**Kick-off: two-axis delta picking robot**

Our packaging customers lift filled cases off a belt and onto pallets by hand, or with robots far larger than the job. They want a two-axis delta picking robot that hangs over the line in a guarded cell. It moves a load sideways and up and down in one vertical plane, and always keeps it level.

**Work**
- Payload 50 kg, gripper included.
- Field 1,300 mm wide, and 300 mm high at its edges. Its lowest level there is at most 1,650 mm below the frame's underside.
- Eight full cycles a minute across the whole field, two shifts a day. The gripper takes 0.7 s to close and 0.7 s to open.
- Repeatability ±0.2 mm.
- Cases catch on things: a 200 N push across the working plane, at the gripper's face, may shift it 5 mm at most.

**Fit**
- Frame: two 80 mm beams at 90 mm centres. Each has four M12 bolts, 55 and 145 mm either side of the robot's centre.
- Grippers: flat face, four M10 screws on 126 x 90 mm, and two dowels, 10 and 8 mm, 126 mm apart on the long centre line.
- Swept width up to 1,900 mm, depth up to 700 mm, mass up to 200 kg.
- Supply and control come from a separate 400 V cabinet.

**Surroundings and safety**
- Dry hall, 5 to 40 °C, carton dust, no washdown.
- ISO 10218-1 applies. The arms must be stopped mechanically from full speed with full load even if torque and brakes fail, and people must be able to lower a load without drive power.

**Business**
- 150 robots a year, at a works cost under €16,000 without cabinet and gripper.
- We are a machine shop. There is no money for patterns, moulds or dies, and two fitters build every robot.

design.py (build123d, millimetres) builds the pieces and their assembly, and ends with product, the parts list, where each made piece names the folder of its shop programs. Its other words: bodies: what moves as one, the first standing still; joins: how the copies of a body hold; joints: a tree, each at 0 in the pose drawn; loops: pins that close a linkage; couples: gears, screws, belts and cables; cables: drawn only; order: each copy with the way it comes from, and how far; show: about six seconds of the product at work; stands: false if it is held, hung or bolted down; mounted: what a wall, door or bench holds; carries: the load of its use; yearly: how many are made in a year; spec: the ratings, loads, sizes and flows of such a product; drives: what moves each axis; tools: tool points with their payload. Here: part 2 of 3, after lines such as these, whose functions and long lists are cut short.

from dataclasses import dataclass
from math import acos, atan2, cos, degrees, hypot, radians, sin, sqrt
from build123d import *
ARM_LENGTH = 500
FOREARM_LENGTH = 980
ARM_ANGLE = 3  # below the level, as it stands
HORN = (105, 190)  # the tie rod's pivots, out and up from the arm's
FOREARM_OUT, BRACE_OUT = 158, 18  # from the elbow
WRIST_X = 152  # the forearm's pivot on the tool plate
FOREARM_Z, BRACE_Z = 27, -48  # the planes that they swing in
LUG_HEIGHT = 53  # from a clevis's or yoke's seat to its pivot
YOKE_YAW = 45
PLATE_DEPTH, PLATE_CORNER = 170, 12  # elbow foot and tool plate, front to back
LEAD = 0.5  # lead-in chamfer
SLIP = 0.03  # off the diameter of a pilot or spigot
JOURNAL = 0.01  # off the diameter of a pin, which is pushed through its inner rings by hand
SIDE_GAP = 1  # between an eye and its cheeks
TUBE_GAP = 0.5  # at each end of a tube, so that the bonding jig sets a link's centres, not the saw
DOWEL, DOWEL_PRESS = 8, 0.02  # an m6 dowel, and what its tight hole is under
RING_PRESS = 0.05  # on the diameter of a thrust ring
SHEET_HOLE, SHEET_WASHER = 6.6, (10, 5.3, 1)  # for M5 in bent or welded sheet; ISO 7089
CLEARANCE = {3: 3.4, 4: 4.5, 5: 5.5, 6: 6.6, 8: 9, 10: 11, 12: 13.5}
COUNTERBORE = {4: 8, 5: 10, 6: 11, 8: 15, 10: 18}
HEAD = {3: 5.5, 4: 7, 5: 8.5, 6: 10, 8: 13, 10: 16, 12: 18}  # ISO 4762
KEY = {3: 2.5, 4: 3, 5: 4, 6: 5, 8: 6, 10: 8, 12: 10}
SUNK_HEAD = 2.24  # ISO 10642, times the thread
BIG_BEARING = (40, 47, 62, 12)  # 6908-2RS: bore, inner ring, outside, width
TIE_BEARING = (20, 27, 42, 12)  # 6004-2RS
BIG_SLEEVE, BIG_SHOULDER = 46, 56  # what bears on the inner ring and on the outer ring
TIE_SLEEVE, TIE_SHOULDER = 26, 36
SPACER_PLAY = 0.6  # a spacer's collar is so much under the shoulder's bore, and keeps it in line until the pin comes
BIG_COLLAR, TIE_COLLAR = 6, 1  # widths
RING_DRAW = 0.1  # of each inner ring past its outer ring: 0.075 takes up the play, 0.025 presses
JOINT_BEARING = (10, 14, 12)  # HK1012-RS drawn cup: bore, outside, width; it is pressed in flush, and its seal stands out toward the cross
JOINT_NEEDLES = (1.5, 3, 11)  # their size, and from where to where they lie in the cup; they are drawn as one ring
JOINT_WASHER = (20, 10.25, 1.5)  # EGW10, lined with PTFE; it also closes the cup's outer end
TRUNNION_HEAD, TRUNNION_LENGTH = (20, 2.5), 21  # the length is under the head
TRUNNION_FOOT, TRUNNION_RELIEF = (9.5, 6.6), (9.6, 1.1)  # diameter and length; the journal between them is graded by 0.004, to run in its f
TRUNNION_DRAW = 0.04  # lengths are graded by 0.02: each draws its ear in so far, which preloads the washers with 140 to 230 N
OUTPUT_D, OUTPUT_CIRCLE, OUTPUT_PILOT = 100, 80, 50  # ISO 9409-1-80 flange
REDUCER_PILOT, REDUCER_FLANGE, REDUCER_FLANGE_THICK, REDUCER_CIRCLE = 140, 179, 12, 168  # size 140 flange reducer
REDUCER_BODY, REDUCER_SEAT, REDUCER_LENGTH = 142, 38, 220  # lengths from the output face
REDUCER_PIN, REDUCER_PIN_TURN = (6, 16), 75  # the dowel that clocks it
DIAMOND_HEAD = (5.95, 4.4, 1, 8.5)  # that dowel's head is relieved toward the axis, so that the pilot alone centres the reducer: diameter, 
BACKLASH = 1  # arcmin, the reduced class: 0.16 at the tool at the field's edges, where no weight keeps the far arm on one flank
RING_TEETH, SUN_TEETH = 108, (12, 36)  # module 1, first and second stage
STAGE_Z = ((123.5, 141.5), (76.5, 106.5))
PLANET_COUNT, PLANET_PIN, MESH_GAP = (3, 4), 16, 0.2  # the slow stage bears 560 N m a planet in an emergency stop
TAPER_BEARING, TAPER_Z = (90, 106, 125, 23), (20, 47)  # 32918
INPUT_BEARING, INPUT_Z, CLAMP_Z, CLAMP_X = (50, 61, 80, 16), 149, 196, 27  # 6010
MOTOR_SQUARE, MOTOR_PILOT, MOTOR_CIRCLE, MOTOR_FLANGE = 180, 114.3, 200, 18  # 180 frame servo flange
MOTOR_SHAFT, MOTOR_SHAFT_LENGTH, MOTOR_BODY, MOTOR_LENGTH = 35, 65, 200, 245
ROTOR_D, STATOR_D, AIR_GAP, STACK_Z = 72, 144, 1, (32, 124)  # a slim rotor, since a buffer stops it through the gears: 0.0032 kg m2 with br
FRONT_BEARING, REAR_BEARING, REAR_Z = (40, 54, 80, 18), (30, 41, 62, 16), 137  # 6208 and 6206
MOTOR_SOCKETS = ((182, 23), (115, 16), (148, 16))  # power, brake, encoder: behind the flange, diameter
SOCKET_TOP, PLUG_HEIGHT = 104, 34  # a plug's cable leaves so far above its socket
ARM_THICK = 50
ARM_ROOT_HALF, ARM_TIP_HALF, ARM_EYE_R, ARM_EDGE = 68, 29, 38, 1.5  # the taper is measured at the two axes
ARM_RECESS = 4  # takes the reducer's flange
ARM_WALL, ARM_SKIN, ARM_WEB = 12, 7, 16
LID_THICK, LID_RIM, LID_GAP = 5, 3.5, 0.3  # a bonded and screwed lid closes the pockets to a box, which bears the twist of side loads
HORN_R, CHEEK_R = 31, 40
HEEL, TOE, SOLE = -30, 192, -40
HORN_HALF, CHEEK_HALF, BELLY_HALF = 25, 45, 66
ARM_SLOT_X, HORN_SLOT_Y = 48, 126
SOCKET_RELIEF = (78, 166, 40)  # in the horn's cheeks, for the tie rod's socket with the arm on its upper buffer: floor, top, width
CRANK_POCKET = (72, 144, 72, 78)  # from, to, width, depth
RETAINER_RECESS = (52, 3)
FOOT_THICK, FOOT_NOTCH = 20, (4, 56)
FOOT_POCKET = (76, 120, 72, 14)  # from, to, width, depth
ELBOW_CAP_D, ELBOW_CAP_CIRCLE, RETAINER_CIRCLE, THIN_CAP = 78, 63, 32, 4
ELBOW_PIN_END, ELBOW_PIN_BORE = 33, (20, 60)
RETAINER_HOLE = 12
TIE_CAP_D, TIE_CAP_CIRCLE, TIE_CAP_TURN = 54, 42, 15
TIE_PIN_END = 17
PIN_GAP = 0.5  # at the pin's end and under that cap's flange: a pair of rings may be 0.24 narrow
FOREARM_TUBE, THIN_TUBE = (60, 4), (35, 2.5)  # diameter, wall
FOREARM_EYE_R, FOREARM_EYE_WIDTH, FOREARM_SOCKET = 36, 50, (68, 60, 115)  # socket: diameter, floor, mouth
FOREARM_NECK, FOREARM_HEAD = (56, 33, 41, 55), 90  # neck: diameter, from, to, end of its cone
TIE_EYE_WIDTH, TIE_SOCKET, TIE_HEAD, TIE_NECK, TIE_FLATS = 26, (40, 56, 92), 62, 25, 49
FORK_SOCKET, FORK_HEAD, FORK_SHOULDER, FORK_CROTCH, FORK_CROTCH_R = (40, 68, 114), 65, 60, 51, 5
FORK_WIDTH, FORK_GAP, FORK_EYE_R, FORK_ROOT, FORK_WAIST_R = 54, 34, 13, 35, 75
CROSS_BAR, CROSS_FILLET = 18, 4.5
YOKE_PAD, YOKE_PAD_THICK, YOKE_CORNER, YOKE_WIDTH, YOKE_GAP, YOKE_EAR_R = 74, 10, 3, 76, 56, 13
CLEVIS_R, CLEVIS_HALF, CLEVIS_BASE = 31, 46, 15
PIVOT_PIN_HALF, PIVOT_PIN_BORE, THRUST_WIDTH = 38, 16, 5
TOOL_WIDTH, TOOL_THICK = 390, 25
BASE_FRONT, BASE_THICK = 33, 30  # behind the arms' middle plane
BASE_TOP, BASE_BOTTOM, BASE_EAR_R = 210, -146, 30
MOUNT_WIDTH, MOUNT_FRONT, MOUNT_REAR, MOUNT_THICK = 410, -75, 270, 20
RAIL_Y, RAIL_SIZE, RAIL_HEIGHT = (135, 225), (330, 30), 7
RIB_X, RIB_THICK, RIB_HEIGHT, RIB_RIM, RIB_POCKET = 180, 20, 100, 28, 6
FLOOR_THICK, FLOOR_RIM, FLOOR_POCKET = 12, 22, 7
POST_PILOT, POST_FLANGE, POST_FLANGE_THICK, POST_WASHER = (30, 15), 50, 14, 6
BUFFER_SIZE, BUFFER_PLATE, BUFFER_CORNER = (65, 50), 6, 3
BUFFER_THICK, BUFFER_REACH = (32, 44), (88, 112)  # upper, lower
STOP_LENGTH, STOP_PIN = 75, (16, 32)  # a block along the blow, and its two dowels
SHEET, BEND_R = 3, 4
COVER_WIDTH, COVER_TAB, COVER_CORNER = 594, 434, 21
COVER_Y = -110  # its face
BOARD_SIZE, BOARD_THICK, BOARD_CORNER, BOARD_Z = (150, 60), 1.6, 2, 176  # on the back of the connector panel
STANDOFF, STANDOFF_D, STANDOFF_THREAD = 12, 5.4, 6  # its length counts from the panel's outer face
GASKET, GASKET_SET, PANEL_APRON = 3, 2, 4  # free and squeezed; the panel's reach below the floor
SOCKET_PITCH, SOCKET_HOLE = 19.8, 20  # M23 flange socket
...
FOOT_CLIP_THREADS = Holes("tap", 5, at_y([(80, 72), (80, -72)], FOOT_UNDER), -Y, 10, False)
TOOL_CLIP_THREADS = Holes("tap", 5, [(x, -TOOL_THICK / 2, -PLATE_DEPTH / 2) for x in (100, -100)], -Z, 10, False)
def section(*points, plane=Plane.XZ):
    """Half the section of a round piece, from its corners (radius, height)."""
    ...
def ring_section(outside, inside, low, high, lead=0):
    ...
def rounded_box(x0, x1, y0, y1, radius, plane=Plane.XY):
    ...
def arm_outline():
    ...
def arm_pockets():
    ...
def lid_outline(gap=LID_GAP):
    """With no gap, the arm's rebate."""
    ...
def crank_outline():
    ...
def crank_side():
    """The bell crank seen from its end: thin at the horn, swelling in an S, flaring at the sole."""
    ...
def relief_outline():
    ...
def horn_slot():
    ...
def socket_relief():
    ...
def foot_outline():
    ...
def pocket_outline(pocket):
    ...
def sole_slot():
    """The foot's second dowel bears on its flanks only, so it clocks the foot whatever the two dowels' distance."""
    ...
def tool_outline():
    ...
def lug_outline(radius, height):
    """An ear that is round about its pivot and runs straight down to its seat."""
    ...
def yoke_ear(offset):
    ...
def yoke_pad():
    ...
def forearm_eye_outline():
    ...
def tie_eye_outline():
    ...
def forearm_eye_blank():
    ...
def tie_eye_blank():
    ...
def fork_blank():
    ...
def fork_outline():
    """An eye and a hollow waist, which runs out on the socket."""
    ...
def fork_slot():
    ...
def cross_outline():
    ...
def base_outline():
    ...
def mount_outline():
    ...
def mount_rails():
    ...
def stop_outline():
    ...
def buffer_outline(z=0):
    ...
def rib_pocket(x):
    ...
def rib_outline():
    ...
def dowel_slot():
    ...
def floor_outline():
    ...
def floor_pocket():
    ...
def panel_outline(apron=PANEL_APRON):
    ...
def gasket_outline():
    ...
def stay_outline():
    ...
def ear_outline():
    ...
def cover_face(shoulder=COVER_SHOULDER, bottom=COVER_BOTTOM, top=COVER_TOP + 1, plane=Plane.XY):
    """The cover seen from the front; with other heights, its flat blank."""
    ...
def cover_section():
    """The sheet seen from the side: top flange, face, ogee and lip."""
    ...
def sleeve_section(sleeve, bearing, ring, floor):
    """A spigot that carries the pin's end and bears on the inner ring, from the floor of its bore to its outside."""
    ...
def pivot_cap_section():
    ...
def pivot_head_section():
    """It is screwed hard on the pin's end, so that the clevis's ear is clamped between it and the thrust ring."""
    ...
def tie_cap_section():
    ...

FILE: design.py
# ---------------------------------------------------------------- made pieces: linkage
def make_drive_arm():
    with BuildPart() as arm:
        extrude(arm_outline(), ARM_THICK / 2, both=True)
        chamfer(arm.edges().filter_by(Plane.XY), ARM_EDGE)
        extrude(lid_outline(0), LID_THICK, dir=Z, mode=Mode.SUBTRACT)
        extrude(arm_pockets(), ARM_THICK - ARM_SKIN, dir=Z, mode=Mode.SUBTRACT)
        bore((0, 0, ARM_THICK / 2), Z, OUTPUT_PILOT, ARM_THICK)
        bore((0, 0, -ARM_THICK / 2), -Z, OUTPUT_D, ARM_RECESS)
        bearing_seats((ARM_LENGTH, 0), ARM_THICK, BIG_BEARING, BIG_SHOULDER)
        drill(ARM_SCREWS, ARM_DOWEL, ARM_ZERO_HOLE, ARM_LID_THREADS, ARM_CLIP_THREADS)
    return arm.part


def make_arm_lid():
    return make_flat(lid_outline(), LID_THICK, LID_SCREWS, LID_CLIP_HOLES)


def make_bell_crank():
    with BuildPart() as crank:
        extrude(crank_outline(), PLATE_DEPTH / 2, both=True)
        extrude(crank_side(), 2 * TOE, both=True, mode=Mode.INTERSECT)
        for out in (Z, -Z):
            extrude(Pos(out * CHEEK_HALF) * relief_outline(), BELLY_HALF, dir=out, mode=Mode.SUBTRACT)
        with Locations((ARM_SLOT_X, 0)):
            Box(3 * CHEEK_R, 6 * CHEEK_R, ARM_THICK + 2 * SIDE_GAP, align=(Align.MAX, Align.CENTER, Align.CENTER), mode=Mode.SUBTRACT)
        extrude(horn_slot(), TOE, dir=X, mode=Mode.SUBTRACT)
        extrude(socket_relief(), SOCKET_RELIEF[0], dir=X, mode=Mode.SUBTRACT)
        extrude(pocket_outline(CRANK_POCKET), CRANK_POCKET[3], dir=Y, mode=Mode.SUBTRACT)
        extrude(sole_slot(), CRANK_DOWEL.depth, dir=Y, mode=Mode.SUBTRACT)
        bore((0, 0, CHEEK_HALF), Z, *RETAINER_RECESS)
        bore((0, 0, CHEEK_HALF - RETAINER_RECESS[1]), Z, BIG_SLEEVE, CHEEK_HALF)
        bore((0, 0, -CHEEK_HALF), -Z, BIG_SLEEVE, CHEEK_HALF)
        for out in (Z, -Z):
            bore((*HORN, out.Z * HORN_HALF), out, TIE_SLEEVE, HORN_HALF)
        drill(*CRANK_CAP_THREADS, *HORN_THREADS, CRANK_FOOT_THREADS, CRANK_DOWEL)
    return crank.part


def make_elbow_foot():
    with BuildPart() as foot:
        extrude(foot_outline(), FOOT_THICK, dir=-Y)
        extrude(pocket_outline(FOOT_POCKET), FOOT_POCKET[3], dir=-Y, mode=Mode.SUBTRACT)
        drill(FOOT_SCREWS, FOOT_DOWELS, *FOOT_LUG_HOLES, FOOT_CLIP_THREADS)
    return foot.part


def make_tool_plate():
    with BuildPart() as plate:
        extrude(tool_outline(), TOOL_THICK, dir=-Y)
        drill(*TOOL_LUG_HOLES, GRIPPER_THREADS, *GRIPPER_DOWELS, TOOL_CLIP_THREADS)
    return plate.part


def make_clevis():
    with BuildPart() as clevis:
        extrude(lug_outline(CLEVIS_R, LUG_HEIGHT), CLEVIS_HALF, both=True)
        with Locations((0, CLEVIS_BASE - LUG_HEIGHT)):
            Box(3 * CLEVIS_R, 2 * LUG_HEIGHT, FOREARM_EYE_WIDTH + 2 * SIDE_GAP, align=(Align.CENTER, Align.MIN, Align.CENTER), mode=Mode.SUBTRACT)
        bore(Z * CLEVIS_HALF, Z, BIG_SLEEVE, CLEVIS_HALF - THRUST_RING[2])
        bore(-Z * CLEVIS_HALF, -Z, BIG_BEARING[0], CLEVIS_HALF)
        drill(CLEVIS_SCREWS, CLEVIS_DOWELS)
    return clevis.part


def make_yoke():
    with BuildPart() as yoke:
        extrude(yoke_pad(), YOKE_PAD_THICK)
        for start in (-YOKE_WIDTH / 2, YOKE_GAP / 2):
            extrude(yoke_ear(start), (YOKE_WIDTH - YOKE_GAP) / 2, dir=YOKE_AXIS)
        ear_seats(YOKE_SEATS)
        drill(YOKE_SCREWS, YOKE_DOWELS)
    return yoke.part


def make_cross():
    with BuildPart() as cross:
        extrude(cross_outline(), CROSS_BAR / 2, both=True)
        for out, end, floor in CROSS_ARMS:
            bore(out * end, out, TRUNNION_FOOT[0], end - floor)
        drill(*CROSS_THREADS)
    return cross.part


def make_fork():
    with BuildPart() as fork:
        revolve(section(*fork_blank(), plane=Plane.XY), Axis.X)
        extrude(fork_outline(), FORK_WIDTH / 2, both=True, mode=Mode.INTERSECT)
        extrude(fork_slot(), FORK_ROOT, both=True, mode=Mode.SUBTRACT)
        ear_seats(FORK_SEATS)
    return fork.part


def make_rod_eye(blank, outline, width, flats, bearing, shoulder):
    """A turned socket whose head is milled to an eye."""
    with BuildPart() as eye:
        revolve(section(*blank, plane=Plane.XY), Axis.X)
        with BuildSketch():
            with Locations((flats, 0)):
                Rectangle(3 * flats, 3 * flats, align=(Align.MAX, Align.CENTER))
            add(outline, mode=Mode.SUBTRACT)
        extrude(amount=2 * flats, both=True, mode=Mode.SUBTRACT)
        for side, face in ((1, Align.MIN), (-1, Align.MAX)):
            with Locations((flats, 0, side * width / 2)):
                Box(3 * flats, 3 * flats, flats, align=(Align.MAX, Align.CENTER, face), mode=Mode.SUBTRACT)
        bearing_seats((0, 0), width, bearing, shoulder)
    return eye.part


def make_forearm_eye():
    return make_rod_eye(forearm_eye_blank(), forearm_eye_outline(), FOREARM_EYE_WIDTH, FOREARM_NECK[2] - 1, BIG_BEARING, BIG_SHOULDER)


def make_tie_eye():
    return make_rod_eye(tie_eye_blank(), tie_eye_outline(), TIE_EYE_WIDTH, TIE_FLATS, TIE_BEARING, TIE_SHOULDER)


def make_tube(tube, centres, socket):
    with BuildPart() as piece:
        with BuildSketch(Plane.YZ.offset(socket[1] + TUBE_GAP)):
            Circle(tube[0] / 2)
            Circle(tube[0] / 2 - tube[1], mode=Mode.SUBTRACT)
        extrude(amount=centres - 2 * (socket[1] + TUBE_GAP))
    return piece.part


def make_forearm_tube():
    return make_tube(FOREARM_TUBE, FOREARM_LENGTH, FOREARM_SOCKET)


def make_brace_tube():
    return make_tube(THIN_TUBE, FOREARM_LENGTH, FORK_SOCKET)


def make_tie_tube():
    return make_tube(THIN_TUBE, ARM_LENGTH, TIE_SOCKET)


# ---------------------------------------------------------------- made pieces: pins, caps and spacers
def flanged_pin_section(diameter, cheek, sleeve, bearing, width, end):
    """From its free end to the outer face of its flange, which is screwed to one cheek."""
    rim, seat, journal = diameter / 2, (sleeve - SLIP) / 2, (bearing[0] - JOURNAL) / 2
    face, ring = -cheek - THIN_CAP, -ring_face(width)
    return [(journal - 2 * LEAD, end), (journal, end - 2 * LEAD), (journal, ring), (seat - LEAD, ring), (seat, ring - LEAD), (seat, -cheek), (rim, -cheek), (rim, face + LEAD),
            (rim - LEAD, face), (0, face)]


def elbow_pin_section():
    hole, end = ELBOW_PIN_BORE[0] / 2, ELBOW_PIN_END
    return [(0, end - ELBOW_PIN_BORE[1]), (hole, end - ELBOW_PIN_BORE[1]), (hole, end), *flanged_pin_section(ELBOW_CAP_D, CHEEK_HALF, BIG_SLEEVE, BIG_BEARING, ARM_THICK, end)]


def tie_pin_section():
    return [(0, TIE_PIN_END), *flanged_pin_section(TIE_CAP_D, HORN_HALF, TIE_SLEEVE, TIE_BEARING, TIE_EYE_WIDTH, TIE_PIN_END)]


def retainer_section(sleeve, bearing, width, pin_end, face, hole=0):
    floor = pin_end + PIN_GAP
    points = sleeve_section(sleeve, bearing, ring_face(width), floor)
    rim = points[-1][0]
    return [(hole / 2, floor), *points, (rim, face - LEAD), (rim - LEAD, face), (hole / 2, face)]


def elbow_retainer_section():
    return retainer_section(BIG_SLEEVE, BIG_BEARING, ARM_THICK, ELBOW_PIN_END, CHEEK_HALF, RETAINER_HOLE)


def tie_retainer_section():
    return retainer_section(TIE_SLEEVE, TIE_BEARING, TIE_EYE_WIDTH, TIE_PIN_END, HORN_HALF - PIN_GAP)


def pivot_pin_section():
    r, hole, half, lead = (BIG_BEARING[0] - JOURNAL) / 2, PIVOT_PIN_BORE / 2, PIVOT_PIN_HALF, 2 * LEAD
    return [(hole, half), (r - lead, half), (r, half - lead), (r, lead - half), (r - lead, -half), (hole, -half)]


def tie_post_section():
    journal, sleeve, flange, pilot = (TIE_BEARING[0] - JOURNAL) / 2, TIE_SLEEVE / 2, POST_FLANGE / 2, (POST_PILOT[0] - SLIP) / 2
    ring, collar = -ring_face(TIE_EYE_WIDTH), POST_FLANGE_THICK - BASE_FRONT
    return [(0, POST_END), (journal - 2 * LEAD, POST_END), (journal, POST_END - 2 * LEAD), (journal, ring), (sleeve, ring), (sleeve, ring - 2), (flange, collar - 6),
            (flange, -BASE_FRONT), (pilot, -BASE_FRONT), (pilot, POST_ROOT + 2 * LEAD), (pilot - 2 * LEAD, POST_ROOT), (0, POST_ROOT)]


def trunnion_section():
    """Its foot stands in the cross, the needles run on its journal, and its head bears on the thrust washer. All three are case-hardened and ground."""
    foot, journal, neck, head = (TRUNNION_FOOT[0] - JOURNAL) / 2, JOINT_BEARING[0] / 2, TRUNNION_RELIEF[0] / 2, TRUNNION_HEAD[0] / 2
    step, relief, top = TRUNNION_FOOT[1], TRUNNION_LENGTH - TRUNNION_RELIEF[1], TRUNNION_LENGTH + TRUNNION_HEAD[1]
    return [(0, 0), (foot - LEAD, 0), (foot, LEAD), (foot, step), (journal, step + LEAD), (journal, relief), (neck, relief), (neck, TRUNNION_LENGTH), (head, TRUNNION_LENGTH),
            (head, top - LEAD), (head - LEAD, top), (0, top)]


def spacer_section(sleeve, bearing, shoulder, width, collar):
    hole, a, b, half = bearing[0] / 2 + 0.1, sleeve / 2, (shoulder - SPACER_PLAY) / 2, ring_face(width) - bearing[3]
    return [(hole, half), (a, half), (a, collar / 2), (b, collar / 2), (b, -collar / 2), (a, -collar / 2), (a, -half), (hole, -half)]


def make_turned(points, *holes):
    with BuildPart() as piece:
        revolve(section(*points), Axis.Z)
        drill(*holes)
    return piece.part


def make_ring(outside, inside, low, high, lead=0):
    with BuildPart() as ring:
        revolve(ring_section(outside, inside, low, high, lead), Axis.Z)
    return ring.part


def make_elbow_pin():
    return make_turned(elbow_pin_section(), ELBOW_CAP_SCREWS, ELBOW_PIN_THREADS)


def make_elbow_retainer():
    return make_turned(elbow_retainer_section(), RETAINER_SCREWS)


def make_pivot_pin():
    return make_turned(pivot_pin_section(), *PIVOT_PIN_THREADS)


def make_pivot_cap():
    return make_turned(pivot_cap_section(), PIVOT_CAP_SCREWS)


def make_pivot_head():
    return make_turned(pivot_head_section(), PIVOT_HEAD_SCREWS)


def make_tie_pin():
    return make_turned(tie_pin_section(), TIE_PIN_SCREWS, TIE_PIN_THREAD)


def make_tie_retainer():
    return make_turned(tie_retainer_section(), TIE_RETAINER_SCREW)


def make_tie_cap():
    return make_turned(tie_cap_section(), TIE_CAP_SCREWS)


def make_tie_post():
    return make_turned(tie_post_section(), *POST_THREADS)


def make_trunnion():
    return make_turned(trunnion_section(), TRUNNION_SCREW)


BIG_SPACER = (BIG_SLEEVE, BIG_BEARING, BIG_SHOULDER, ARM_THICK, BIG_COLLAR)
TIE_SPACER = (TIE_SLEEVE, TIE_BEARING, TIE_SHOULDER, TIE_EYE_WIDTH, TIE_COLLAR)
THRUST_RING = (BIG_SLEEVE + RING_PRESS, BIG_BEARING[0] + 0.2, -ring_face(FOREARM_EYE_WIDTH) - THRUST_WIDTH, -ring_face(FOREARM_EYE_WIDTH))
WASHER = (TIE_SLEEVE, POST_WASHER_SCREW.size, ring_face(TIE_EYE_WIDTH), ring_face(TIE_EYE_WIDTH) + POST_WASHER)


def make_bearing_spacer():
    return make_turned(spacer_section(*BIG_SPACER))


def make_tie_spacer():
    return make_turned(spacer_section(*TIE_SPACER))


def make_thrust_ring():
    return make_ring(*THRUST_RING, LEAD)


def make_post_washer():
    return make_ring(*WASHER)


# ---------------------------------------------------------------- made pieces: base and cover
def make_base_plate():
    with BuildPart() as plate:
        extrude(base_outline(), BASE_THICK, dir=-Z)
        for x, y in SHOULDERS:
            bore((x, y, -BASE_THICK), -Z, *FLANGE_RECESS)
            bore((x, y, FLANGE_RECESS[1] - BASE_THICK), -Z, REDUCER_PILOT, BASE_THICK, 2 * LEAD)
        for x, y in POSTS:
            bore((x, y, 0), Z, *POST_PILOT)
        drill(BASE_REDUCER_SCREWS, BASE_REDUCER_DOWELS, BASE_RIB_SCREWS, BASE_FLOOR_SCREWS, BASE_POST_SCREWS, *BASE_EDGE_HOLES)
        drill(BASE_STOP_THREADS, BASE_STOP_DOWELS, BASE_ZERO_HOLES, BASE_CLIP_THREADS)
    return plate.part


def make_stop_block():
    return make_flat(stop_outline(), STOP_HEIGHT, STOP_SCREWS, STOP_DOWELS, *STOP_BUFFER_THREADS)

def make_mounting_plate():
    with BuildPart() as plate:
        extrude(mount_outline(), MOUNT_THICK)
        extrude(mount_rails(), RAIL_HEIGHT)
        extrude(dowel_slot(), MOUNT_DOWEL.depth, mode=Mode.SUBTRACT)
        drill(MOUNT_SCREWS, MOUNT_DOWEL, FRAME_THREADS, *MOUNT_COVER_THREADS, MOUNT_PANEL_THREADS, MOUNT_EARTH_THREADS)
    return plate.part


def make_rib():
    with BuildPart() as rib:
        extrude(rib_outline(), RIB_THICK / 2, both=True)
        for out in (X, -X):
            extrude(rib_pocket(out.X * RIB_THICK / 2), RIB_POCKET, dir=-out, mode=Mode.SUBTRACT)
        drill(*RIB_HOLES)
    return rib.part


def make_box_floor():
    """With the ribs and the two plates it makes the terminal box. Their joints take flange sealant, and no hole in its walls is open to the inside."""
    with BuildPart() as floor:
        extrude(floor_outline(), FLOOR_THICK)
        extrude(floor_pocket(), FLOOR_POCKET, dir=-Z, mode=Mode.SUBTRACT)
        drill(FLOOR_RIB_SCREWS, *FLOOR_EDGE_THREADS)
    return floor.part


def make_cover():
    with BuildPart() as cover:
        extrude(cover_section(), COVER_WIDTH, both=True)
        extrude(cover_face(plane=Plane.XZ), -2 * COVER_Y, both=True, mode=Mode.INTERSECT)
    return cover.part


def make_flat(outline, thick, *holes):
    with BuildPart() as flat:
        extrude(outline, thick, dir=Z)
        drill(*holes)
    return flat.part


def make_cover_stay():
    return make_flat(stay_outline(), SHEET, STAY_SCREWS)


def make_cover_ear():
    return make_flat(ear_outline(), SHEET, EAR_SCREWS)


def make_connector_panel():
    """It closes the terminal box at the rear and carries the board, so that all is wired on the bench and comes off as one. The cells are changed from outside it."""
    return make_flat(panel_outline(), SHEET, PANEL_SCREWS, *PANEL_OPENINGS, *PANEL_CLINCH_HOLES, PANEL_THREADS)


def make_panel_gasket():
    return make_flat(gasket_outline(), GASKET, GASKET_HOLES)


def make_brake_board():
    return make_flat(rounded_box(-BOARD_SIZE[0] / 2, BOARD_SIZE[0] / 2, -BOARD_SIZE[1] / 2, BOARD_SIZE[1] / 2, BOARD_CORNER), BOARD_THICK, BOARD_SCREWS)


# ---------------------------------------------------------------- bought: planetary reducer, Z from its output face to the motor
def orbit(stage):
    return (RING_TEETH + SUN_TEETH[stage]) / 4


def planet_places(stage):
    return circle_of(2 * orbit(stage), PLANET_COUNT[stage], 90)


def make_reducer_housing():
    pilot, flange, seat, ring = (REDUCER_PILOT - SLIP) / 2, REDUCER_FLANGE / 2, TAPER_BEARING[2] / 2, RING_TEETH / 2 + MESH_GAP
    between, behind, back = TAPER_Z[0] + TAPER_BEARING[3], TAPER_Z[1] + TAPER_BEARING[3] + 1, REDUCER_SEAT + REDUCER_FLANGE_THICK
    return make_turned([(seat, 6), (pilot - 1, 6), (pilot, 7), (pilot, REDUCER_SEAT), (flange, REDUCER_SEAT), (flange, back), (REDUCER_BODY / 2, back), (REDUCER_BODY / 2, INPUT_Z),
                        (ring, INPUT_Z), (ring, behind), (seat, behind), (seat, TAPER_Z[1]), (seat - 4, TAPER_Z[1]), (seat - 4, between), (seat, between)], REDUCER_THREADS, REDUCER_DOWEL)


def make_motor_adapter():
    half, face, wall = MOTOR_SQUARE / 2, REDUCER_LENGTH - ADAPTER_THREADS.depth, INPUT_Z + INPUT_BEARING[3]
    with BuildPart() as adapter:
        extrude(rounded_box(-half, half, -half, half, 15, Plane.XY.offset(face)), ADAPTER_THREADS.depth)
        revolve(ring_section(REDUCER_BODY, INPUT_BEARING[2], INPUT_Z, face), Axis.Z)
        bore((0, 0, REDUCER_LENGTH), Z, MOTOR_PILOT, REDUCER_LENGTH - wall)
        drill(ADAPTER_THREADS, Holes("drill", 16, [(CLAMP_X, half, CLAMP_Z)], Y, half))  # the last lets a key reach the clamp
    return adapter.part


def carrier_cage(stage, hole):
    """Planet pins and the web that closes them, on the carrier that is being built."""
    low, high = STAGE_Z[stage]
    with Locations(*at_z(planet_places(stage), low - 0.5)):
        Cylinder(PLANET_PIN / 2, high - low + 1, align=(Align.CENTER, Align.CENTER, Align.MIN))
    revolve(ring_section(2 * orbit(stage) + PLANET_PIN + 10, hole, high + 0.5, high + 6), Axis.Z)


def make_reducer_output():
    face, journal, web = (OUTPUT_D - SLIP) / 2, TAPER_BEARING[0] / 2, TAPER_Z[1] + TAPER_BEARING[3]
    with BuildPart() as output:
        revolve(section((0, 8), (OUTPUT_PILOT / 2, 8), (OUTPUT_PILOT / 2, 0), (face - LEAD, 0), (face, LEAD), (face, TAPER_Z[0]), (journal, TAPER_Z[0]), (journal, web),
                        (face, web), (face, STAGE_Z[1][0] - 0.5), (0, STAGE_Z[1][0] - 0.5)), Axis.Z)
        carrier_cage(1, SUN_TEETH[1] + 4)
        drill(OUTPUT_THREADS, Holes("ream", DOWEL, at_z(OUTPUT_DOWEL, 0), -Z, 10, False))
    return output.part


def make_reducer_carrier():
    sun, web = SUN_TEETH[1] / 2 - MESH_GAP, orbit(0) + PLANET_PIN / 2 + 5
    with BuildPart() as carrier:
        revolve(section((0, STAGE_Z[1][0]), (sun, STAGE_Z[1][0]), (sun, STAGE_Z[1][1] + 8), (web, STAGE_Z[1][1] + 8), (web, STAGE_Z[0][0] - 0.5), (0, STAGE_Z[0][0] - 0.5)), Axis.Z)
        carrier_cage(0, SUN_TEETH[0] + 4)
    return carrier.part


def make_planet(stage):
    return make_ring(RING_TEETH - 2 * orbit(stage), PLANET_PIN + 0.06, *STAGE_Z[stage], LEAD)


def make_reducer_input():
    sun, hub, collar = SUN_TEETH[0] / 2 - MESH_GAP, INPUT_BEARING[0] / 2, 38
    with BuildPart() as shaft:
        revolve(section((0, STAGE_Z[0][0]), (sun, STAGE_Z[0][0]), (sun, INPUT_Z), (hub, INPUT_Z), (hub, CLAMP_Z - 11), (collar, CLAMP_Z - 11), (collar, CLAMP_Z + 11), (0, CLAMP_Z + 11)), Axis.Z)
        bore((0, 0, CLAMP_Z + 11), Z, MOTOR_SHAFT, CLAMP_Z + 12 - REDUCER_LENGTH + MOTOR_SHAFT_LENGTH)
        with Locations((0, 0, CLAMP_Z)):
            Box(collar, 2, 30, align=(Align.MIN, Align.CENTER, Align.CENTER), mode=Mode.SUBTRACT)
        drill(Holes("drill", 14, [(CLAMP_X, collar, CLAMP_Z)], Y, collar - 10), Holes("drill", CLEARANCE[8], [(CLAMP_X, collar, CLAMP_Z)], Y, collar), CLAMP_THREAD)
        with Locations((CLAMP_X, -CLAMP_THREAD.depth - 1, CLAMP_Z)):
            Box(14, collar, 14, align=(Align.CENTER, Align.MAX, Align.CENTER), mode=Mode.SUBTRACT)
    return shaft.part


def make_inner_ring(bearing):
    return make_ring(bearing[1], bearing[0], 0, bearing[3], 0.3)


def make_outer_ring(bearing):
    return make_ring(bearing[2], bearing[1] + 0.1, 0, bearing[3], 0.3)


def make_lip_seal():
    """Its lip is drawn free, smaller than the flange that it runs on."""
    lip, seat = OUTPUT_D / 2 - 1.3, TAPER_BEARING[2] / 2
    return make_turned([(seat, 7), (seat, 19), (seat - 2, 19), (seat - 2, 9), (lip + 5, 9), (lip + 3, 17), (lip + 1.5, 17), (lip, 15), (lip + 3, 7)])


# ---------------------------------------------------------------- bought: servo motor, Z from its flange to the encoder
def make_motor_housing():
    half, wall = MOTOR_SQUARE / 2, REAR_Z + REAR_BEARING[3]
    with BuildPart() as housing:
        extrude(rounded_box(-half, half, -half, half, 15), MOTOR_FLANGE)
        with BuildSketch(Plane.XY.offset(MOTOR_FLANGE)):
            RegularPolygon(half - 2, 8, major_radius=False, rotation=22.5)
        extrude(amount=MOTOR_BODY - MOTOR_FLANGE)
        revolve(ring_section(MOTOR_PILOT - SLIP, FRONT_BEARING[0] + 20, -3.2, 0), Axis.Z)
        for at, size in MOTOR_SOCKETS:
            with Locations(Plane((0, half - 2, at), z_dir=Y).location):
                Box(size + 6, size + 6, 8, align=(Align.CENTER, Align.CENTER, Align.CENTER))
                Cylinder(size / 2, SOCKET_TOP - half + 2, align=(Align.CENTER, Align.CENTER, Align.MIN))
        revolve(section((0, 0), (FRONT_BEARING[2] / 2, 0), (FRONT_BEARING[2] / 2, 22), (STATOR_D / 2, 22), (STATOR_D / 2, REAR_Z - 2), (REAR_BEARING[2] / 2, REAR_Z - 2), (REAR_BEARING[2] / 2, wall),
                        (76, wall), (76, MOTOR_BODY - 6), (8, MOTOR_BODY - 6), (8, MOTOR_BODY), (0, MOTOR_BODY)), Axis.Z, mode=Mode.SUBTRACT)
        drill(MOTOR_SCREWS)
    return housing.part


def make_motor_stator():
    hole, rim, (low, high), coil = ROTOR_D / 2 + AIR_GAP, STATOR_D / 2, STACK_Z, 8
    return make_turned([(hole, low), (hole + 4, low), (hole + 6, low - coil), (rim - 8, low - coil), (rim - 6, low), (rim, low),
                        (rim, high), (rim - 6, high), (rim - 8, high + coil), (hole + 6, high + coil), (hole + 4, high), (hole, high)])


def make_motor_rotor():
    end, front, rear = MOTOR_SHAFT / 2, FRONT_BEARING[0] / 2, REAR_BEARING[0] / 2
    return make_turned([(0, -MOTOR_SHAFT_LENGTH), (end - 1, -MOTOR_SHAFT_LENGTH), (end, 1 - MOTOR_SHAFT_LENGTH), (end, -4), (front, -4), (front, FRONT_BEARING[3]), (24, FRONT_BEARING[3]),
                        (24, STACK_Z[0]), (ROTOR_D / 2, STACK_Z[0]), (ROTOR_D / 2, STACK_Z[1]), (18, STACK_Z[1]), (18, REAR_Z), (rear, REAR_Z),
                        (rear, MOTOR_BODY - 8), (5, MOTOR_BODY - 8), (5, MOTOR_BODY + 26), (0, MOTOR_BODY + 26)])


def make_brake_magnet():
    low = REAR_Z + REAR_BEARING[3]
    return make_turned([(24, low), (68, low), (68, low + 39), (40, low + 39), (40, low + 35), (60, low + 35), (60, low + 28), (24, low + 28)])


def make_brake_disc():
    low = REAR_Z + REAR_BEARING[3]
    return make_ring(112, REAR_BEARING[0], low + 28.3, low + 34.7)


def make_encoder():
    return make_turned([(9, MOTOR_BODY), (30, MOTOR_BODY), (30, MOTOR_BODY + 32), (0, MOTOR_BODY + 32), (0, MOTOR_BODY + 28), (24, MOTOR_BODY + 28), (24, MOTOR_BODY + 18), (9, MOTOR_BODY + 18)])


def make_encoder_disc():
    return make_ring(44, 10, MOTOR_BODY + 19, MOTOR_BODY + 22)


def make_encoder_cover():
    return make_turned([(52, MOTOR_BODY), (60, MOTOR_BODY), (60, MOTOR_BODY + 4), (55, MOTOR_BODY + 4), (53, MOTOR_LENGTH - 4), (49, MOTOR_LENGTH), (0, MOTOR_LENGTH), (0, MOTOR_LENGTH - 3), (50, MOTOR_LENGTH - 3)])


def make_plug(size):
    """An angled plug on a motor's socket; its cable leaves along Y."""
    with BuildPart() as plug:
        revolve(section((size / 2, -10), (size / 2 + 3, -10), (size / 2 + 3, 4), (size / 2, 6), (size / 2, PLUG_HEIGHT + size / 2), (0, PLUG_HEIGHT + size / 2), (0, 0), (size / 2, 0)), Axis.Z)
        with Locations(Plane((0, 0, PLUG_HEIGHT), z_dir=Y).location):
            Cylinder(size / 2 - 3, size, align=(Align.CENTER, Align.CENTER, Align.MIN))
    return plug.part


def make_straight_plug(size):
    r = size / 2
    return make_turned([(r, -10), (r + 3, -10), (r + 3, 4), (r, 6), (r, 26), (r - 3, PLUG_HEIGHT), (0, PLUG_HEIGHT), (0, 0), (r, 0)])


# ---------------------------------------------------------------- bought: standard and electrical parts
def hex_socket(size, top, depth):
    with BuildSketch(Plane.XY.offset(top - depth)) as key:
        RegularPolygon(size / 2, 6, major_radius=False)
    return key.sketch


def shank(size, length):
    return [(0, -length), (size / 2 - 0.5, -length), (size / 2, 0.5 - length)]


def make_cap_screw(size, length):
    r = HEAD[size] / 2
    with BuildPart() as screw:
        revolve(section(*shank(size, length), (size / 2, 0), (r, 0), (r, 0.9 * size), (r - 0.1 * size, size), (0, size)), Axis.Z)
        extrude(hex_socket(KEY[size], size, 0.55 * size), size, mode=Mode.SUBTRACT)
    return screw.part


def make_sunk_screw(size, length):
    r = SUNK_HEAD * size / 2
    with BuildPart() as screw:
        revolve(section(*shank(size, length), (size / 2, size / 2 - r), (r, 0), (0, 0)), Axis.Z)
        extrude(hex_socket(KEY[size - 1], 0, 0.45 * size), size, mode=Mode.SUBTRACT)
    return screw.part


def make_dowel(size, length):
    r, lead = size / 2, size / 10
    return make_turned([(0, 0), (r - lead, 0), (r, lead), (r, length - lead), (r - lead, length), (0, length)])


def make_diamond_pin():
    """Its round shank is pressed in; its head bears on two lands, which lie along Y."""
    (size, length), (head, width, land, height) = REDUCER_PIN, DIAMOND_HEAD
    r, rim, neck = size / 2, head / 2, length - height
    flank = [(land / 2, -rim), (width / 2, 0), (land / 2, rim)]
    with BuildPart() as pin:
        revolve(section((0, 0), (r - LEAD, 0), (r, LEAD), (r, neck), (rim, neck), (rim, length - LEAD), (rim - LEAD, length), (0, length)), Axis.Z)
        with BuildSketch(Plane.XY.offset(neck)):
            Circle(size)
            Polygon(*flank, *((-x, -y) for x, y in flank), align=None, mode=Mode.SUBTRACT)
        extrude(amount=height, mode=Mode.SUBTRACT)
    return pin.part


def make_joint_outer_ring():
    """The drawn cup, with its seal at z = 0."""
    (needle, start, end), journal, seat = JOINT_NEEDLES, JOINT_BEARING[0] / 2, JOINT_BEARING[1] / 2
    race, lip = journal + needle, journal + 0.1
    return make_turned([(lip, 0), (seat - LEAD, 0), (seat, LEAD), (seat, JOINT_WIDTH), (lip, JOINT_WIDTH), (lip, end), (race, end), (race, start), (lip, start)])


def make_joint_needles():
    needle, start, end = JOINT_NEEDLES
    return make_ring(JOINT_BEARING[0] + 2 * needle - 0.1, JOINT_BEARING[0], start + 0.1, end - 0.1)


def make_thrust_washer():
    return make_ring(*JOINT_WASHER[:2], 0, JOINT_WASHER[2])


def make_buffer(thick):
    """The pad is cast on its steel plate; the screws' heads lie deeper in it than it is ever squeezed."""
    return make_flat(buffer_outline(BUFFER_PLATE), thick, Holes("drill", COUNTERBORE[6], at_z(BUFFER_BOLTS, BUFFER_PLATE + thick), Z, thick))


def make_buffer_plate():
    return make_flat(buffer_outline(), BUFFER_PLATE, BUFFER_SCREWS)


def make_hex_ring(flats, hole, height):
    with BuildPart() as nut:
        with BuildSketch():
            RegularPolygon(flats / 2, 6, major_radius=False)
            Circle(hole / 2, mode=Mode.SUBTRACT)
        extrude(amount=height)
    return nut.part


def make_gland(size, flats, height, cable):
    with BuildPart() as gland:
        add(make_hex_ring(flats, size - 1, 3.5))
        revolve(section((cable / 2, -8), (size / 2, -8), (size / 2, 5.5), (0.56 * flats, 5.5), (0.56 * flats, height - 6), (0.4 * flats, height), (cable / 2, height)), Axis.Z)
    return gland.part


def make_panel_socket(pins):
    with BuildPart() as socket:
        extrude(rounded_box(-13, 13, -13, 13, 3), 3)
        revolve(section((0, -SOCKET_BACK), (SOCKET_HOLE / 2 - 0.2, -SOCKET_BACK), (SOCKET_HOLE / 2 - 0.2, 3), (10.5, 3), (10.5, 9), (11, 9), (11, 21), (9.5, 21), (9.5, 8), (0, 8)), Axis.Z)
        with Locations(*at_z(circle_of(12, pins), 8)):
            Cylinder(6 / pins, 9, align=(Align.CENTER, Align.CENTER, Align.MIN))
        with Locations((0, 9.2, 8)):
            Box(2, 2, 12, align=(Align.CENTER, Align.CENTER, Align.MIN))  # the key
        drill(Holes("drill", 3.2, at_z(SOCKET_BOLTS, 3), Z, 3))
    return socket.part


def make_button():
    return make_turned([(0, -BUTTON_BACK), (6, -BUTTON_BACK), (6, -16), (8, -16), (8, 0), (11, 0), (11, 4), (7.5, 4), (7.5, 2), (7, 2), (7, 3.5), (0, 3.5)])


def make_cell_holder():
    body, room, (flange, thick), (nose, mouth) = HOLDER_THREAD / 2, CELL[0] / 2 + 0.25, HOLDER_FLANGE, HOLDER_NOSE
    return make_turned([(0, -HOLDER_BACK), (body - 1, -HOLDER_BACK), (body - 1, -14), (body, -14), (body, 0), (flange / 2, 0), (flange / 2, thick), (nose / 2, thick), (nose / 2, mouth),
                        (room, mouth), (room, CELL_FLOOR), (0, CELL_FLOOR)])


def make_cell_cap():
    """Its seal and its spring contact are left out"""
    rim, room, seat, (nose, mouth), top = HOLDER_FLANGE[0] / 2 - 1, CELL[0] / 2 + 0.25, HOLDER_FLANGE[1], HOLDER_NOSE, CELL_FLOOR + CELL[1]
    return make_turned([(0, top), (room, top), (room, mouth), (nose / 2, mouth), (nose / 2, seat), (rim, seat), (rim, top + 3), (rim - 1, top + 4), (0, top + 4)])


def make_backup_cell():
    r, top = CELL[0] / 2, CELL[1]
    return make_turned([(0, 0), (r, 0), (r, top - 1.5), (2.5, top - 1.5), (2.5, top), (0, top)])


def make_standoff():
    """Its head, which sinks flush into the panel, is left out"""
    r = STANDOFF_D / 2
    return make_turned([(0, 0), (r, 0), (r, STANDOFF), (0, STANDOFF)], Holes("tap", 3, [(0, 0, STANDOFF)], Z, STANDOFF_THREAD, False))


def make_earth_stud():
    """Its head, which sinks flush into the panel, is left out"""
    r, length = STUD[0] / 2, STUD[1]
    return make_turned([(0, 0), (r, 0), (r, length - 0.6), (r - 0.6, length), (0, length)])


def make_earth_lug():
    with BuildPart() as lug:
        with BuildSketch():
            Circle(6)
            Rectangle(5, 18, align=(Align.CENTER, Align.MAX))
            Circle(3.2, mode=Mode.SUBTRACT)
        extrude(amount=LUG_THICK)
        with Locations(Plane((0, -10, 2.5), z_dir=-Y).location):
            Cylinder(2.4, LUG_LENGTH - 10, align=(Align.CENTER, Align.CENTER, Align.MIN))
    return lug.part


# ---------------------------------------------------------------- where things stand; right side first, upper end first
FLIP = Rot(0, 180, 0)
TOP = Pos(0, 0, SHOULDER_HEIGHT)
FRONT = TOP * Rot(90, 0, 0)
SIDES = [TOP * Rot(0, 0, turn) * Rot(90, 0, 0) for turn in (0, 180)]
BASE = FRONT * Pos(0, 0, -BASE_FRONT)
PANEL = FRONT * Pos(0, 0, -PANEL_Y)
STAY = TOP * Pos(0, LIP_BACK, BASE_BOTTOM) * FLIP
EARS = [TOP * Pos(s * MOUNT_WIDTH / 2, COVER_Y + SHEET, MOUNT_MIDDLE) * Rot(0, s * 90, 0) for s in (1, -1)]
STOPS = [BASE * place for place in stop_places()]
BUFFERS = [stop * Plane((STOP_LENGTH / 2, 0, BASE_FRONT), x_dir=Y, z_dir=X).location for stop in (*STOPS, STOPS[2] * Rot(0, 0, 180))]
BOARD = PANEL * Pos(0, BOARD_Z, STANDOFF)
ARMS = [FRONT * Pos(x, y) * Rot(0, 0, turn) for (x, y), turn in zip(SHOULDERS, (-ARM_ANGLE, 180 + ARM_ANGLE))]
OUTPUTS = [arm * Pos(0, 0, -OUTPUT_Y) * Rot(180, 0, 0) for arm in ARMS]
REDUCERS = [FRONT * Pos(x, y, -OUTPUT_Y) * FLIP for x, y in SHOULDERS]
REDUCER_PINS = [reducer * Pos(*REDUCER_PIN_AT, REDUCER_SEAT - REDUCER_PIN[1] / 2) * Rot(0, 0, REDUCER_PIN_TURN) for reducer in REDUCERS]
INPUTS = [reducer * Rot(0, 0, 180) for reducer in REDUCERS]
MOTORS = [reducer * Pos(0, 0, REDUCER_LENGTH) for reducer in REDUCERS]
CRANKS = [side * Pos(*ELBOW) for side in SIDES]
HORNS = [crank * Pos(*HORN) for crank in CRANKS]
ANCHORS = [FRONT * Pos(x, y) for x, y in POSTS]
TIES = [side * Pos(*POST) * Rot(0, 0, -ARM_ANGLE) for side in SIDES]
FOREARMS = [crank * Pos(FOREARM_OUT, PIVOT_Y, FOREARM_Z) * Rot(0, 0, 180 + FOREARM_SLOPE) for crank in CRANKS]
TOOL = FRONT * Pos(0, WRIST_Y - LUG_HEIGHT)
CLEVISES = [crank * Pos(FOREARM_OUT, PIVOT_Y, FOREARM_Z) * Rot(0, 0, 180) for crank in CRANKS] + [side * Pos(WRIST_X, WRIST_Y, FOREARM_Z) for side in SIDES]
CENTRES = [crank * Pos(BRACE_OUT, PIVOT_Y, BRACE_Z) for crank in CRANKS] + [side * Pos(BRACE_X, WRIST_Y, BRACE_Z) for side in SIDES]
SWING = Vector(cos(radians(YOKE_YAW)), 0, sin(radians(YOKE_YAW)))
DOWNHILL = Vector(*polar(1, 180 + FOREARM_SLOPE))
TILT = SWING.cross(DOWNHILL).normalized()
YOKES = [centre * Plane(-up * LUG_HEIGHT, x_dir=SWING, z_dir=up).location * Rot(0, 0, -YOKE_YAW) for centre, up in zip(CENTRES, (-Y, -Y, Y, Y))]
CROSSES = [centre * Plane((0, 0, 0), x_dir=SWING, z_dir=SWING.cross(TILT)).location * turn for centre, turn in zip(CENTRES, (Location(), Location(), FLIP, FLIP))]
FORKS = [centre * Plane((0, 0, 0), x_dir=DOWNHILL * way, z_dir=TILT).location for centre, way in zip(CENTRES, (1, 1, -1, -1))]
TIE_EYES = TIES + [tie * Pos(ARM_LENGTH, 0) * Rot(0, 0, 180) for tie in TIES]
FOREARM_EYES = FOREARMS + [forearm * Pos(FOREARM_LENGTH, 0) * Rot(0, 0, 180) for forearm in FOREARMS]
PIVOT_HEADS = [clevis * FLIP for clevis in CLEVISES]


def pair(frames, gap):
    """Two places on each frame that face away from each other, gap apart."""
    return [frame * turn * Pos(0, 0, gap / 2) for frame in frames for turn in (Location(), FLIP)]


def seats(frames, holes, below=0):
    return [frame * seat * Pos(0, 0, -below) for frame in frames for seat in holes.seats()]


def shifted(frames, by):
    return [frame * Pos(0, 0, by) for frame in frames]


def on_panel(points, inside=False):
    return [PANEL * (Pos(x, y, SHEET) if inside else Pos(x, y) * FLIP) for x, y in points]


def many(places, piece):
    return [place * piece for place in places]


ELBOW_BEARINGS = pair(CRANKS, ARM_THICK - 2 * BIG_BEARING[3])
PIVOT_BEARINGS = pair(CLEVISES, FOREARM_EYE_WIDTH - 2 * BIG_BEARING[3])
TIE_BEARINGS = pair(ANCHORS + HORNS, TIE_EYE_WIDTH - 2 * TIE_BEARING[3])
YOKE_AXES = [cross * Rot(0, 90, 0) for cross in CROSSES]
JOINT_BEARINGS = pair(YOKE_AXES, YOKE_WIDTH - 2 * JOINT_WIDTH) + pair(FORKS, FORK_WIDTH - 2 * JOINT_WIDTH)
THRUST_WASHERS = shifted(JOINT_BEARINGS, JOINT_WIDTH)
TRUNNIONS = shifted(THRUST_WASHERS, JOINT_WASHER[2] - TRUNNION_LENGTH - TRUNNION_DRAW)
TAPERS = [reducer * Pos(0, 0, z) for reducer in REDUCERS for z in TAPER_Z]
PLANETS = [[[frame * Pos(x, y) for x, y in planet_places(stage)] for frame in frames] for stage, frames in enumerate((REDUCERS, OUTPUTS))]
PLUGS = [[motor * Plane((0, SOCKET_TOP, at), x_dir=-X, z_dir=Y).location for motor in MOTORS] for at, _ in MOTOR_SOCKETS]
SOCKET_PLACES = on_panel(SOCKETS)
COVER_SEATS = seats(EARS, EAR_SCREWS) + seats([STAY], STAY_SCREWS)
EARTH_LUGS = [TOP * Pos(*point) * FLIP * Pos(0, 0, EARTH_WASHER[2]) for point in MOUNT_EARTH_THREADS.points]
SOCKET_LUGS = [stud * Pos(0, 0, EARTH_WASHER[2]) * Rot(0, 0, turn) for stud, turn in zip(on_panel(STUDS, True), (-90, 90))]
BOND_LUGS = [lug * Pos(0, 0, LUG_THICK) * Rot(0, 0, 180) for lug in SOCKET_LUGS]

if __name__ == "__main__":
    dowel, washer = make_dowel(DOWEL, 20), make_ring(*SHEET_WASHER[:2], 0, SHEET_WASHER[2])
    assembly = Compound(children=[
        TOP * make_mounting_plate(),  # Mounting plate
        BASE * make_base_plate(),  # Base plate
        *many([TOP * Pos(x, 0) for x in RIBS], make_rib()),  # Rib
        TOP * make_cover(),  # Cover
        STAY * make_cover_stay(),  # Cover stay
        *many(EARS, make_cover_ear()),  # Cover ear
        TOP * make_box_floor(),  # Box floor
        PANEL * make_connector_panel(),  # Connector panel
        PANEL * Pos(0, 0, SHEET) * make_panel_gasket(),  # Panel gasket
        BOARD * make_brake_board(),  # Brake board
        *many(STOPS, make_stop_block()),  # Stop block
        *many(ANCHORS, make_tie_post()),  # Tie post
        *many(ANCHORS, make_post_washer()),  # Post washer
        *many(ARMS, make_drive_arm()),  # Drive arm
        *many(ARMS, make_arm_lid()),  # Arm lid
        *many(CRANKS, make_bell_crank()),  # Bell crank
        *many(CRANKS, make_elbow_foot()),  # Elbow foot
        *many(CRANKS, make_elbow_pin()),  # Elbow pin
        *many(CRANKS, make_elbow_retainer()),  # Elbow retainer
        *many(TIES, make_tie_tube()),  # Tie tube
        *many(TIE_EYES, make_tie_eye()),  # Tie eye
        *many(ANCHORS + HORNS, make_tie_spacer()),  # Tie spacer
        *many(HORNS, make_tie_pin()),  # Tie pin
        *many(HORNS, make_tie_retainer()),  # Tie retainer
        *many(HORNS, make_tie_cap()),  # Tie cap
        *many(FOREARMS, make_forearm_tube()),  # Forearm tube
        *many(FOREARM_EYES, make_forearm_eye()),  # Forearm eye
        *many(CLEVISES, make_clevis()),  # Clevis
        *many(CLEVISES, make_pivot_pin()),  # Pivot pin
        *many(PIVOT_HEADS, make_pivot_head()),  # Pivot head
        *many(CLEVISES, make_pivot_cap()),  # Pivot cap
        *many(CLEVISES, make_thrust_ring()),  # Thrust ring
        *many(CLEVISES + CRANKS, make_bearing_spacer()),  # Bearing spacer
        *many(FORKS[:2], make_brace_tube()),  # Brace tube
        *many(FORKS, make_fork()),  # Fork
        *many(CROSSES, make_cross()),  # Cross
        *many(TRUNNIONS, make_trunnion()),  # Trunnion
        *many(YOKES, make_yoke()),  # Yoke
        TOOL * make_tool_plate(),  # Tool plate
        *many(REDUCERS, make_reducer_housing()),  # Reducer housing
        *many(INPUTS, make_motor_adapter()),  # Motor adapter
        *many(REDUCERS, make_lip_seal()),  # Reducer seal
        *many(TAPERS, make_outer_ring(TAPER_BEARING)),  # Output bearing cup
        *many(TAPERS, make_inner_ring(TAPER_BEARING)),  # Output bearing cone
        *many(OUTPUTS, make_reducer_output()),  # Reducer output
        *many(sum(PLANETS[1], []), make_planet(1)),  # Slow planet
        *many(REDUCERS, make_reducer_carrier()),  # Reducer carrier
        *many(sum(PLANETS[0], []), make_planet(0)),  # Fast planet
        *many(INPUTS, make_reducer_input()),  # Reducer input
        *many([r * Pos(0, 0, INPUT_Z) for r in REDUCERS], make_outer_ring(INPUT_BEARING)),  # Input bearing outer ring
        *many([r * Pos(0, 0, INPUT_Z) for r in REDUCERS], make_inner_ring(INPUT_BEARING)),  # Input bearing inner ring
        *many(MOTORS, make_motor_housing()),  # Motor housing
        *many(MOTORS, make_motor_stator()),  # Motor stator
        *many(MOTORS, make_motor_rotor()),  # Motor rotor
        *many(MOTORS, make_outer_ring(FRONT_BEARING)),  # Motor front bearing outer ring
        *many(MOTORS, make_inner_ring(FRONT_BEARING)),  # Motor front bearing inner ring
        *many([m * Pos(0, 0, REAR_Z) for m in MOTORS], make_outer_ring(REAR_BEARING)),  # Motor rear bearing outer ring
        *many([m * Pos(0, 0, REAR_Z) for m in MOTORS], make_inner_ring(REAR_BEARING)),  # Motor rear bearing inner ring
        *many(MOTORS, make_brake_magnet()),  # Brake magnet
        *many(MOTORS, make_brake_disc()),  # Brake disc
        *many(MOTORS, make_encoder()),  # Encoder
        *many(MOTORS, make_encoder_disc()),  # Encoder disc
        *many(MOTORS, make_encoder_cover()),  # Encoder cover
        *many(PLUGS[0], make_plug(MOTOR_SOCKETS[0][1])),  # Power plug
        *many(PLUGS[1], make_straight_plug(MOTOR_SOCKETS[1][1])),  # Brake plug
        *many(PLUGS[2], make_straight_plug(MOTOR_SOCKETS[2][1])),  # Encoder plug
        *many(PIVOT_BEARINGS + ELBOW_BEARINGS, make_outer_ring(BIG_BEARING)),  # Pivot bearing outer ring
        *many(shifted(PIVOT_BEARINGS + ELBOW_BEARINGS, -RING_DRAW), make_inner_ring(BIG_BEARING)),  # Pivot bearing inner ring
        *many(TIE_BEARINGS, make_outer_ring(TIE_BEARING)),  # Tie bearing outer ring
        *many(shifted(TIE_BEARINGS, -RING_DRAW), make_inner_ring(TIE_BEARING)),  # Tie bearing inner ring
        *many(JOINT_BEARINGS, make_joint_outer_ring()),  # Joint bearing outer ring

        *many(JOINT_BEARINGS, make_joint_needles()),  # Joint bearing needles
        *many(THRUST_WASHERS, make_thrust_washer()),  # Thrust washer
        *many(BUFFERS[:2], make_buffer(BUFFER_THICK[0])),  # Upper buffer
        *many(BUFFERS[:2], make_buffer_plate()),  # Upper buffer plate
        *many(BUFFERS[2:], make_buffer(BUFFER_THICK[1])),  # Lower buffer
        *many(BUFFERS[2:], make_buffer_plate()),  # Lower buffer plate
        *many(on_panel(GLANDS_POWER), make_gland(16, 19, 25, 10)),  # Power gland
        *many(on_panel(GLANDS_SMALL), make_gland(12, 15, 22, 6)),  # Small gland
        *many(on_panel(GLANDS_POWER + BUTTONS, True), make_hex_ring(20, 16, 4)),  # Large lock nut
        *many(on_panel(GLANDS_SMALL, True), make_hex_ring(16, 12, 4)),  # Small lock nut
        *many(on_panel(BUTTONS[:2]), make_button()),  # Brake release button
        on_panel(BUTTONS)[2] * make_button(),  # Enable button
        *many(on_panel(HOLDERS), make_cell_holder()),  # Cell holder
        *many(on_panel(HOLDERS), make_cell_cap()),  # Cell cap
        *many([holder * Pos(0, 0, CELL_FLOOR) for holder in on_panel(HOLDERS)], make_backup_cell()),  # Backup cell
        *many(on_panel(HOLDERS, True), make_hex_ring(24, HOLDER_THREAD, 4)),  # Holder nut
        *many(SOCKET_PLACES[:2], make_panel_socket(6)),  # Power socket
        SOCKET_PLACES[2] * make_panel_socket(12),  # Signal socket
        *many(EARTH_LUGS + SOCKET_LUGS, make_ring(*EARTH_WASHER[:2], -EARTH_WASHER[2], 0)),  # Earth washer
        *many(EARTH_LUGS + SOCKET_LUGS + BOND_LUGS, make_earth_lug()),  # Earth lug
        *many([PANEL * Pos(x, y) for x, y in STUDS], make_earth_stud()),  # Earth stud
        *many(shifted(BOND_LUGS, LUG_THICK), make_hex_ring(10, STUD[0], 5.2)),  # Earth nut
        *many([PANEL * Pos(x, y) for x, y in STANDOFFS], make_standoff()),  # Standoff
        *many(seats([BASE], BASE_EDGE_HOLES[1], 10), dowel),  # Base dowel
        *many(REDUCER_PINS, make_diamond_pin()),  # Reducer dowel
        *many(seats([BASE], BASE_STOP_DOWELS, STOP_PIN[1] / 2), make_dowel(*STOP_PIN)),  # Stop dowel
        *many(seats(ARMS, ARM_DOWEL, 10), dowel),  # Arm dowel
        *many(seats(CRANKS, FOOT_DOWELS, 10), dowel),  # Foot dowel
        *many(seats(CLEVISES, CLEVIS_DOWELS, 10), dowel),  # Clevis dowel
        *many(seats(YOKES, YOKE_DOWELS, 10), dowel),  # Yoke dowel
        *many(seats([TOP], MOUNT_SCREWS), make_cap_screw(10, 30)),  # Mounting screw
        *many(seats([BASE], BASE_RIB_SCREWS), make_cap_screw(10, 35)),  # Rib screw
        *many(seats([BASE], BASE_FLOOR_SCREWS), make_cap_screw(5, 35)),  # Floor front screw
        *many(seats([TOP], FLOOR_RIB_SCREWS), make_cap_screw(5, 16)),  # Floor screw
        *many(seats(STOPS, STOP_SCREWS), make_cap_screw(10, 65)),  # Stop screw
        *many(seats(BUFFERS, BUFFER_SCREWS), make_cap_screw(6, 16)),  # Buffer screw
        *many(seats([BASE], BASE_REDUCER_SCREWS), make_cap_screw(6, 30)),  # Reducer screw
        *many(seats(MOTORS, MOTOR_SCREWS), make_cap_screw(12, 35)),  # Motor screw
        *many(seats(INPUTS, CLAMP_THREAD, -11), make_cap_screw(8, 25)),  # Clamp screw
        *many(seats(ARMS, ARM_SCREWS), make_cap_screw(8, 50)),  # Arm screw
        *many(seats(ARMS, LID_SCREWS), make_sunk_screw(4, 16)),  # Lid screw
        *many([anchor * Pos(0, 0, -BASE_REAR) * FLIP for anchor in ANCHORS], make_cap_screw(10, 30)),  # Post screw
        *many(seats(ANCHORS, POST_WASHER_SCREW), make_cap_screw(8, 20)),  # Washer screw
        *many(seats(CRANKS, FOOT_SCREWS), make_cap_screw(8, 25)),  # Foot screw
        *many(seats(CLEVISES, CLEVIS_SCREWS), make_cap_screw(8, 25)),  # Clevis screw
        *many(seats(YOKES, YOKE_SCREWS), make_cap_screw(6, 16)),  # Yoke screw
        *many(seats(CRANKS, ELBOW_CAP_SCREWS), make_sunk_screw(4, 12)),  # Elbow cap screw
        *many(seats(CRANKS, RETAINER_SCREWS), make_cap_screw(4, 16)),  # Retainer screw
        *many(seats(HORNS, TIE_PIN_SCREWS), make_sunk_screw(4, 12)),  # Tie pin screw
        *many(seats(HORNS, TIE_RETAINER_SCREW), make_sunk_screw(6, 20)),  # Tie retainer screw
        *many(seats(HORNS, TIE_CAP_SCREWS), make_sunk_screw(4, 12)),  # Tie cap screw
        *many(seats(PIVOT_HEADS, PIVOT_HEAD_SCREWS), make_cap_screw(5, 20)),  # Pivot head screw
        *many(seats(CLEVISES, PIVOT_CAP_SCREWS), make_cap_screw(5, 20)),  # Pivot cap screw
        *many(seats(TRUNNIONS, TRUNNION_SCREW), make_sunk_screw(5, 30)),  # Trunnion screw
        *many(COVER_SEATS, washer),  # Stay washer
        *many([seat * Pos(0, 0, SHEET_WASHER[2]) for seat in COVER_SEATS], make_cap_screw(5, 12)),  # Stay screw
        *many(seats([PANEL], PANEL_SCREWS), washer),  # Panel washer
        *many(seats([PANEL], PANEL_SCREWS, -SHEET_WASHER[2]), make_cap_screw(5, 16)),  # Panel screw
        *many(seats([PANEL], PANEL_THREADS, -3), make_cap_screw(3, 6)),  # Socket screw
        *many(seats([BOARD], BOARD_SCREWS), make_cap_screw(3, 6)),  # Board screw
        *many(shifted(EARTH_LUGS, LUG_THICK), make_cap_screw(6, 12)),  # Earth screw
    ])


# ---------------------------------------------------------------- the product
def copies(name, count=1, place=0):
    """The names of the copies at one place, where each place has count of them."""
    return [f"{name}-{place * count + k + 1}" for k in range(count)]


def one(name, place=0):
    return copies(name, 1, place)[0]


def spot(frame, point=(0, 0, 0)):
    return [round(v, 4) for v in (frame * Pos(*point)).position]


def way(frame, direction=Z):
    return [round(v, 6) for v in (frame * Pos(direction)).position - frame.position]


def made(name, material, finish, *threads):
    piece = {"folder": name.lower().replace(" ", "_"), "material": material, "finish": finish}
    return {name: piece | ({"threads": [t for holes in threads for t in holes.threads()]} if threads else {})}


def bought(name, sold_as, finish=None, grams=None, material=None, threads=None):
    words = {"bought": sold_as, "finish": finish, "grams": grams, "material": material, "threads": threads}
    return {name: {key: value for key, value in words.items() if value}}


def thread(male, size, start, end, pitch=1.5):
    return [{"male": male, "d": size, "pitch": pitch, "from": [0, 0, start], "to": [0, 0, end]}]


AL, STRONG_AL, SHEET_AL, STEEL = "aluminium 6061-T6", "aluminium 7075-T6", "aluminium 5052-H32", "alloy steel 42CrMo4"
BLACK, BRIGHT, ORANGE, OXIDE = "black anodised", "polished aluminium", "#ff9a28 paint", "blackened steel"
REDUCER = f"planetary reducer size 140, two stages 40:1, four planets in the output stage, flange output, tapped housing flange, 560 N m rated, 1300 N m peak, 2240 N m emergency stop, {BACKLASH} arcmin"
MOTOR = "AC servo motor 400 V 3 kW, 180 frame, low inertia (0.0024 kg m2 with its brake), 14.3 N m at 2000 rpm, with 24 V 24 N m brake, thermistor and 23-bit absolute encoder"
UPPER_BUFFER, LOWER_BUFFER = (f"polyurethane stop buffer 65 x 50 x {thick}, {hardness} Shore A, on a 6 mm steel plate" for thick, hardness in zip(BUFFER_THICK, (95, 90)))
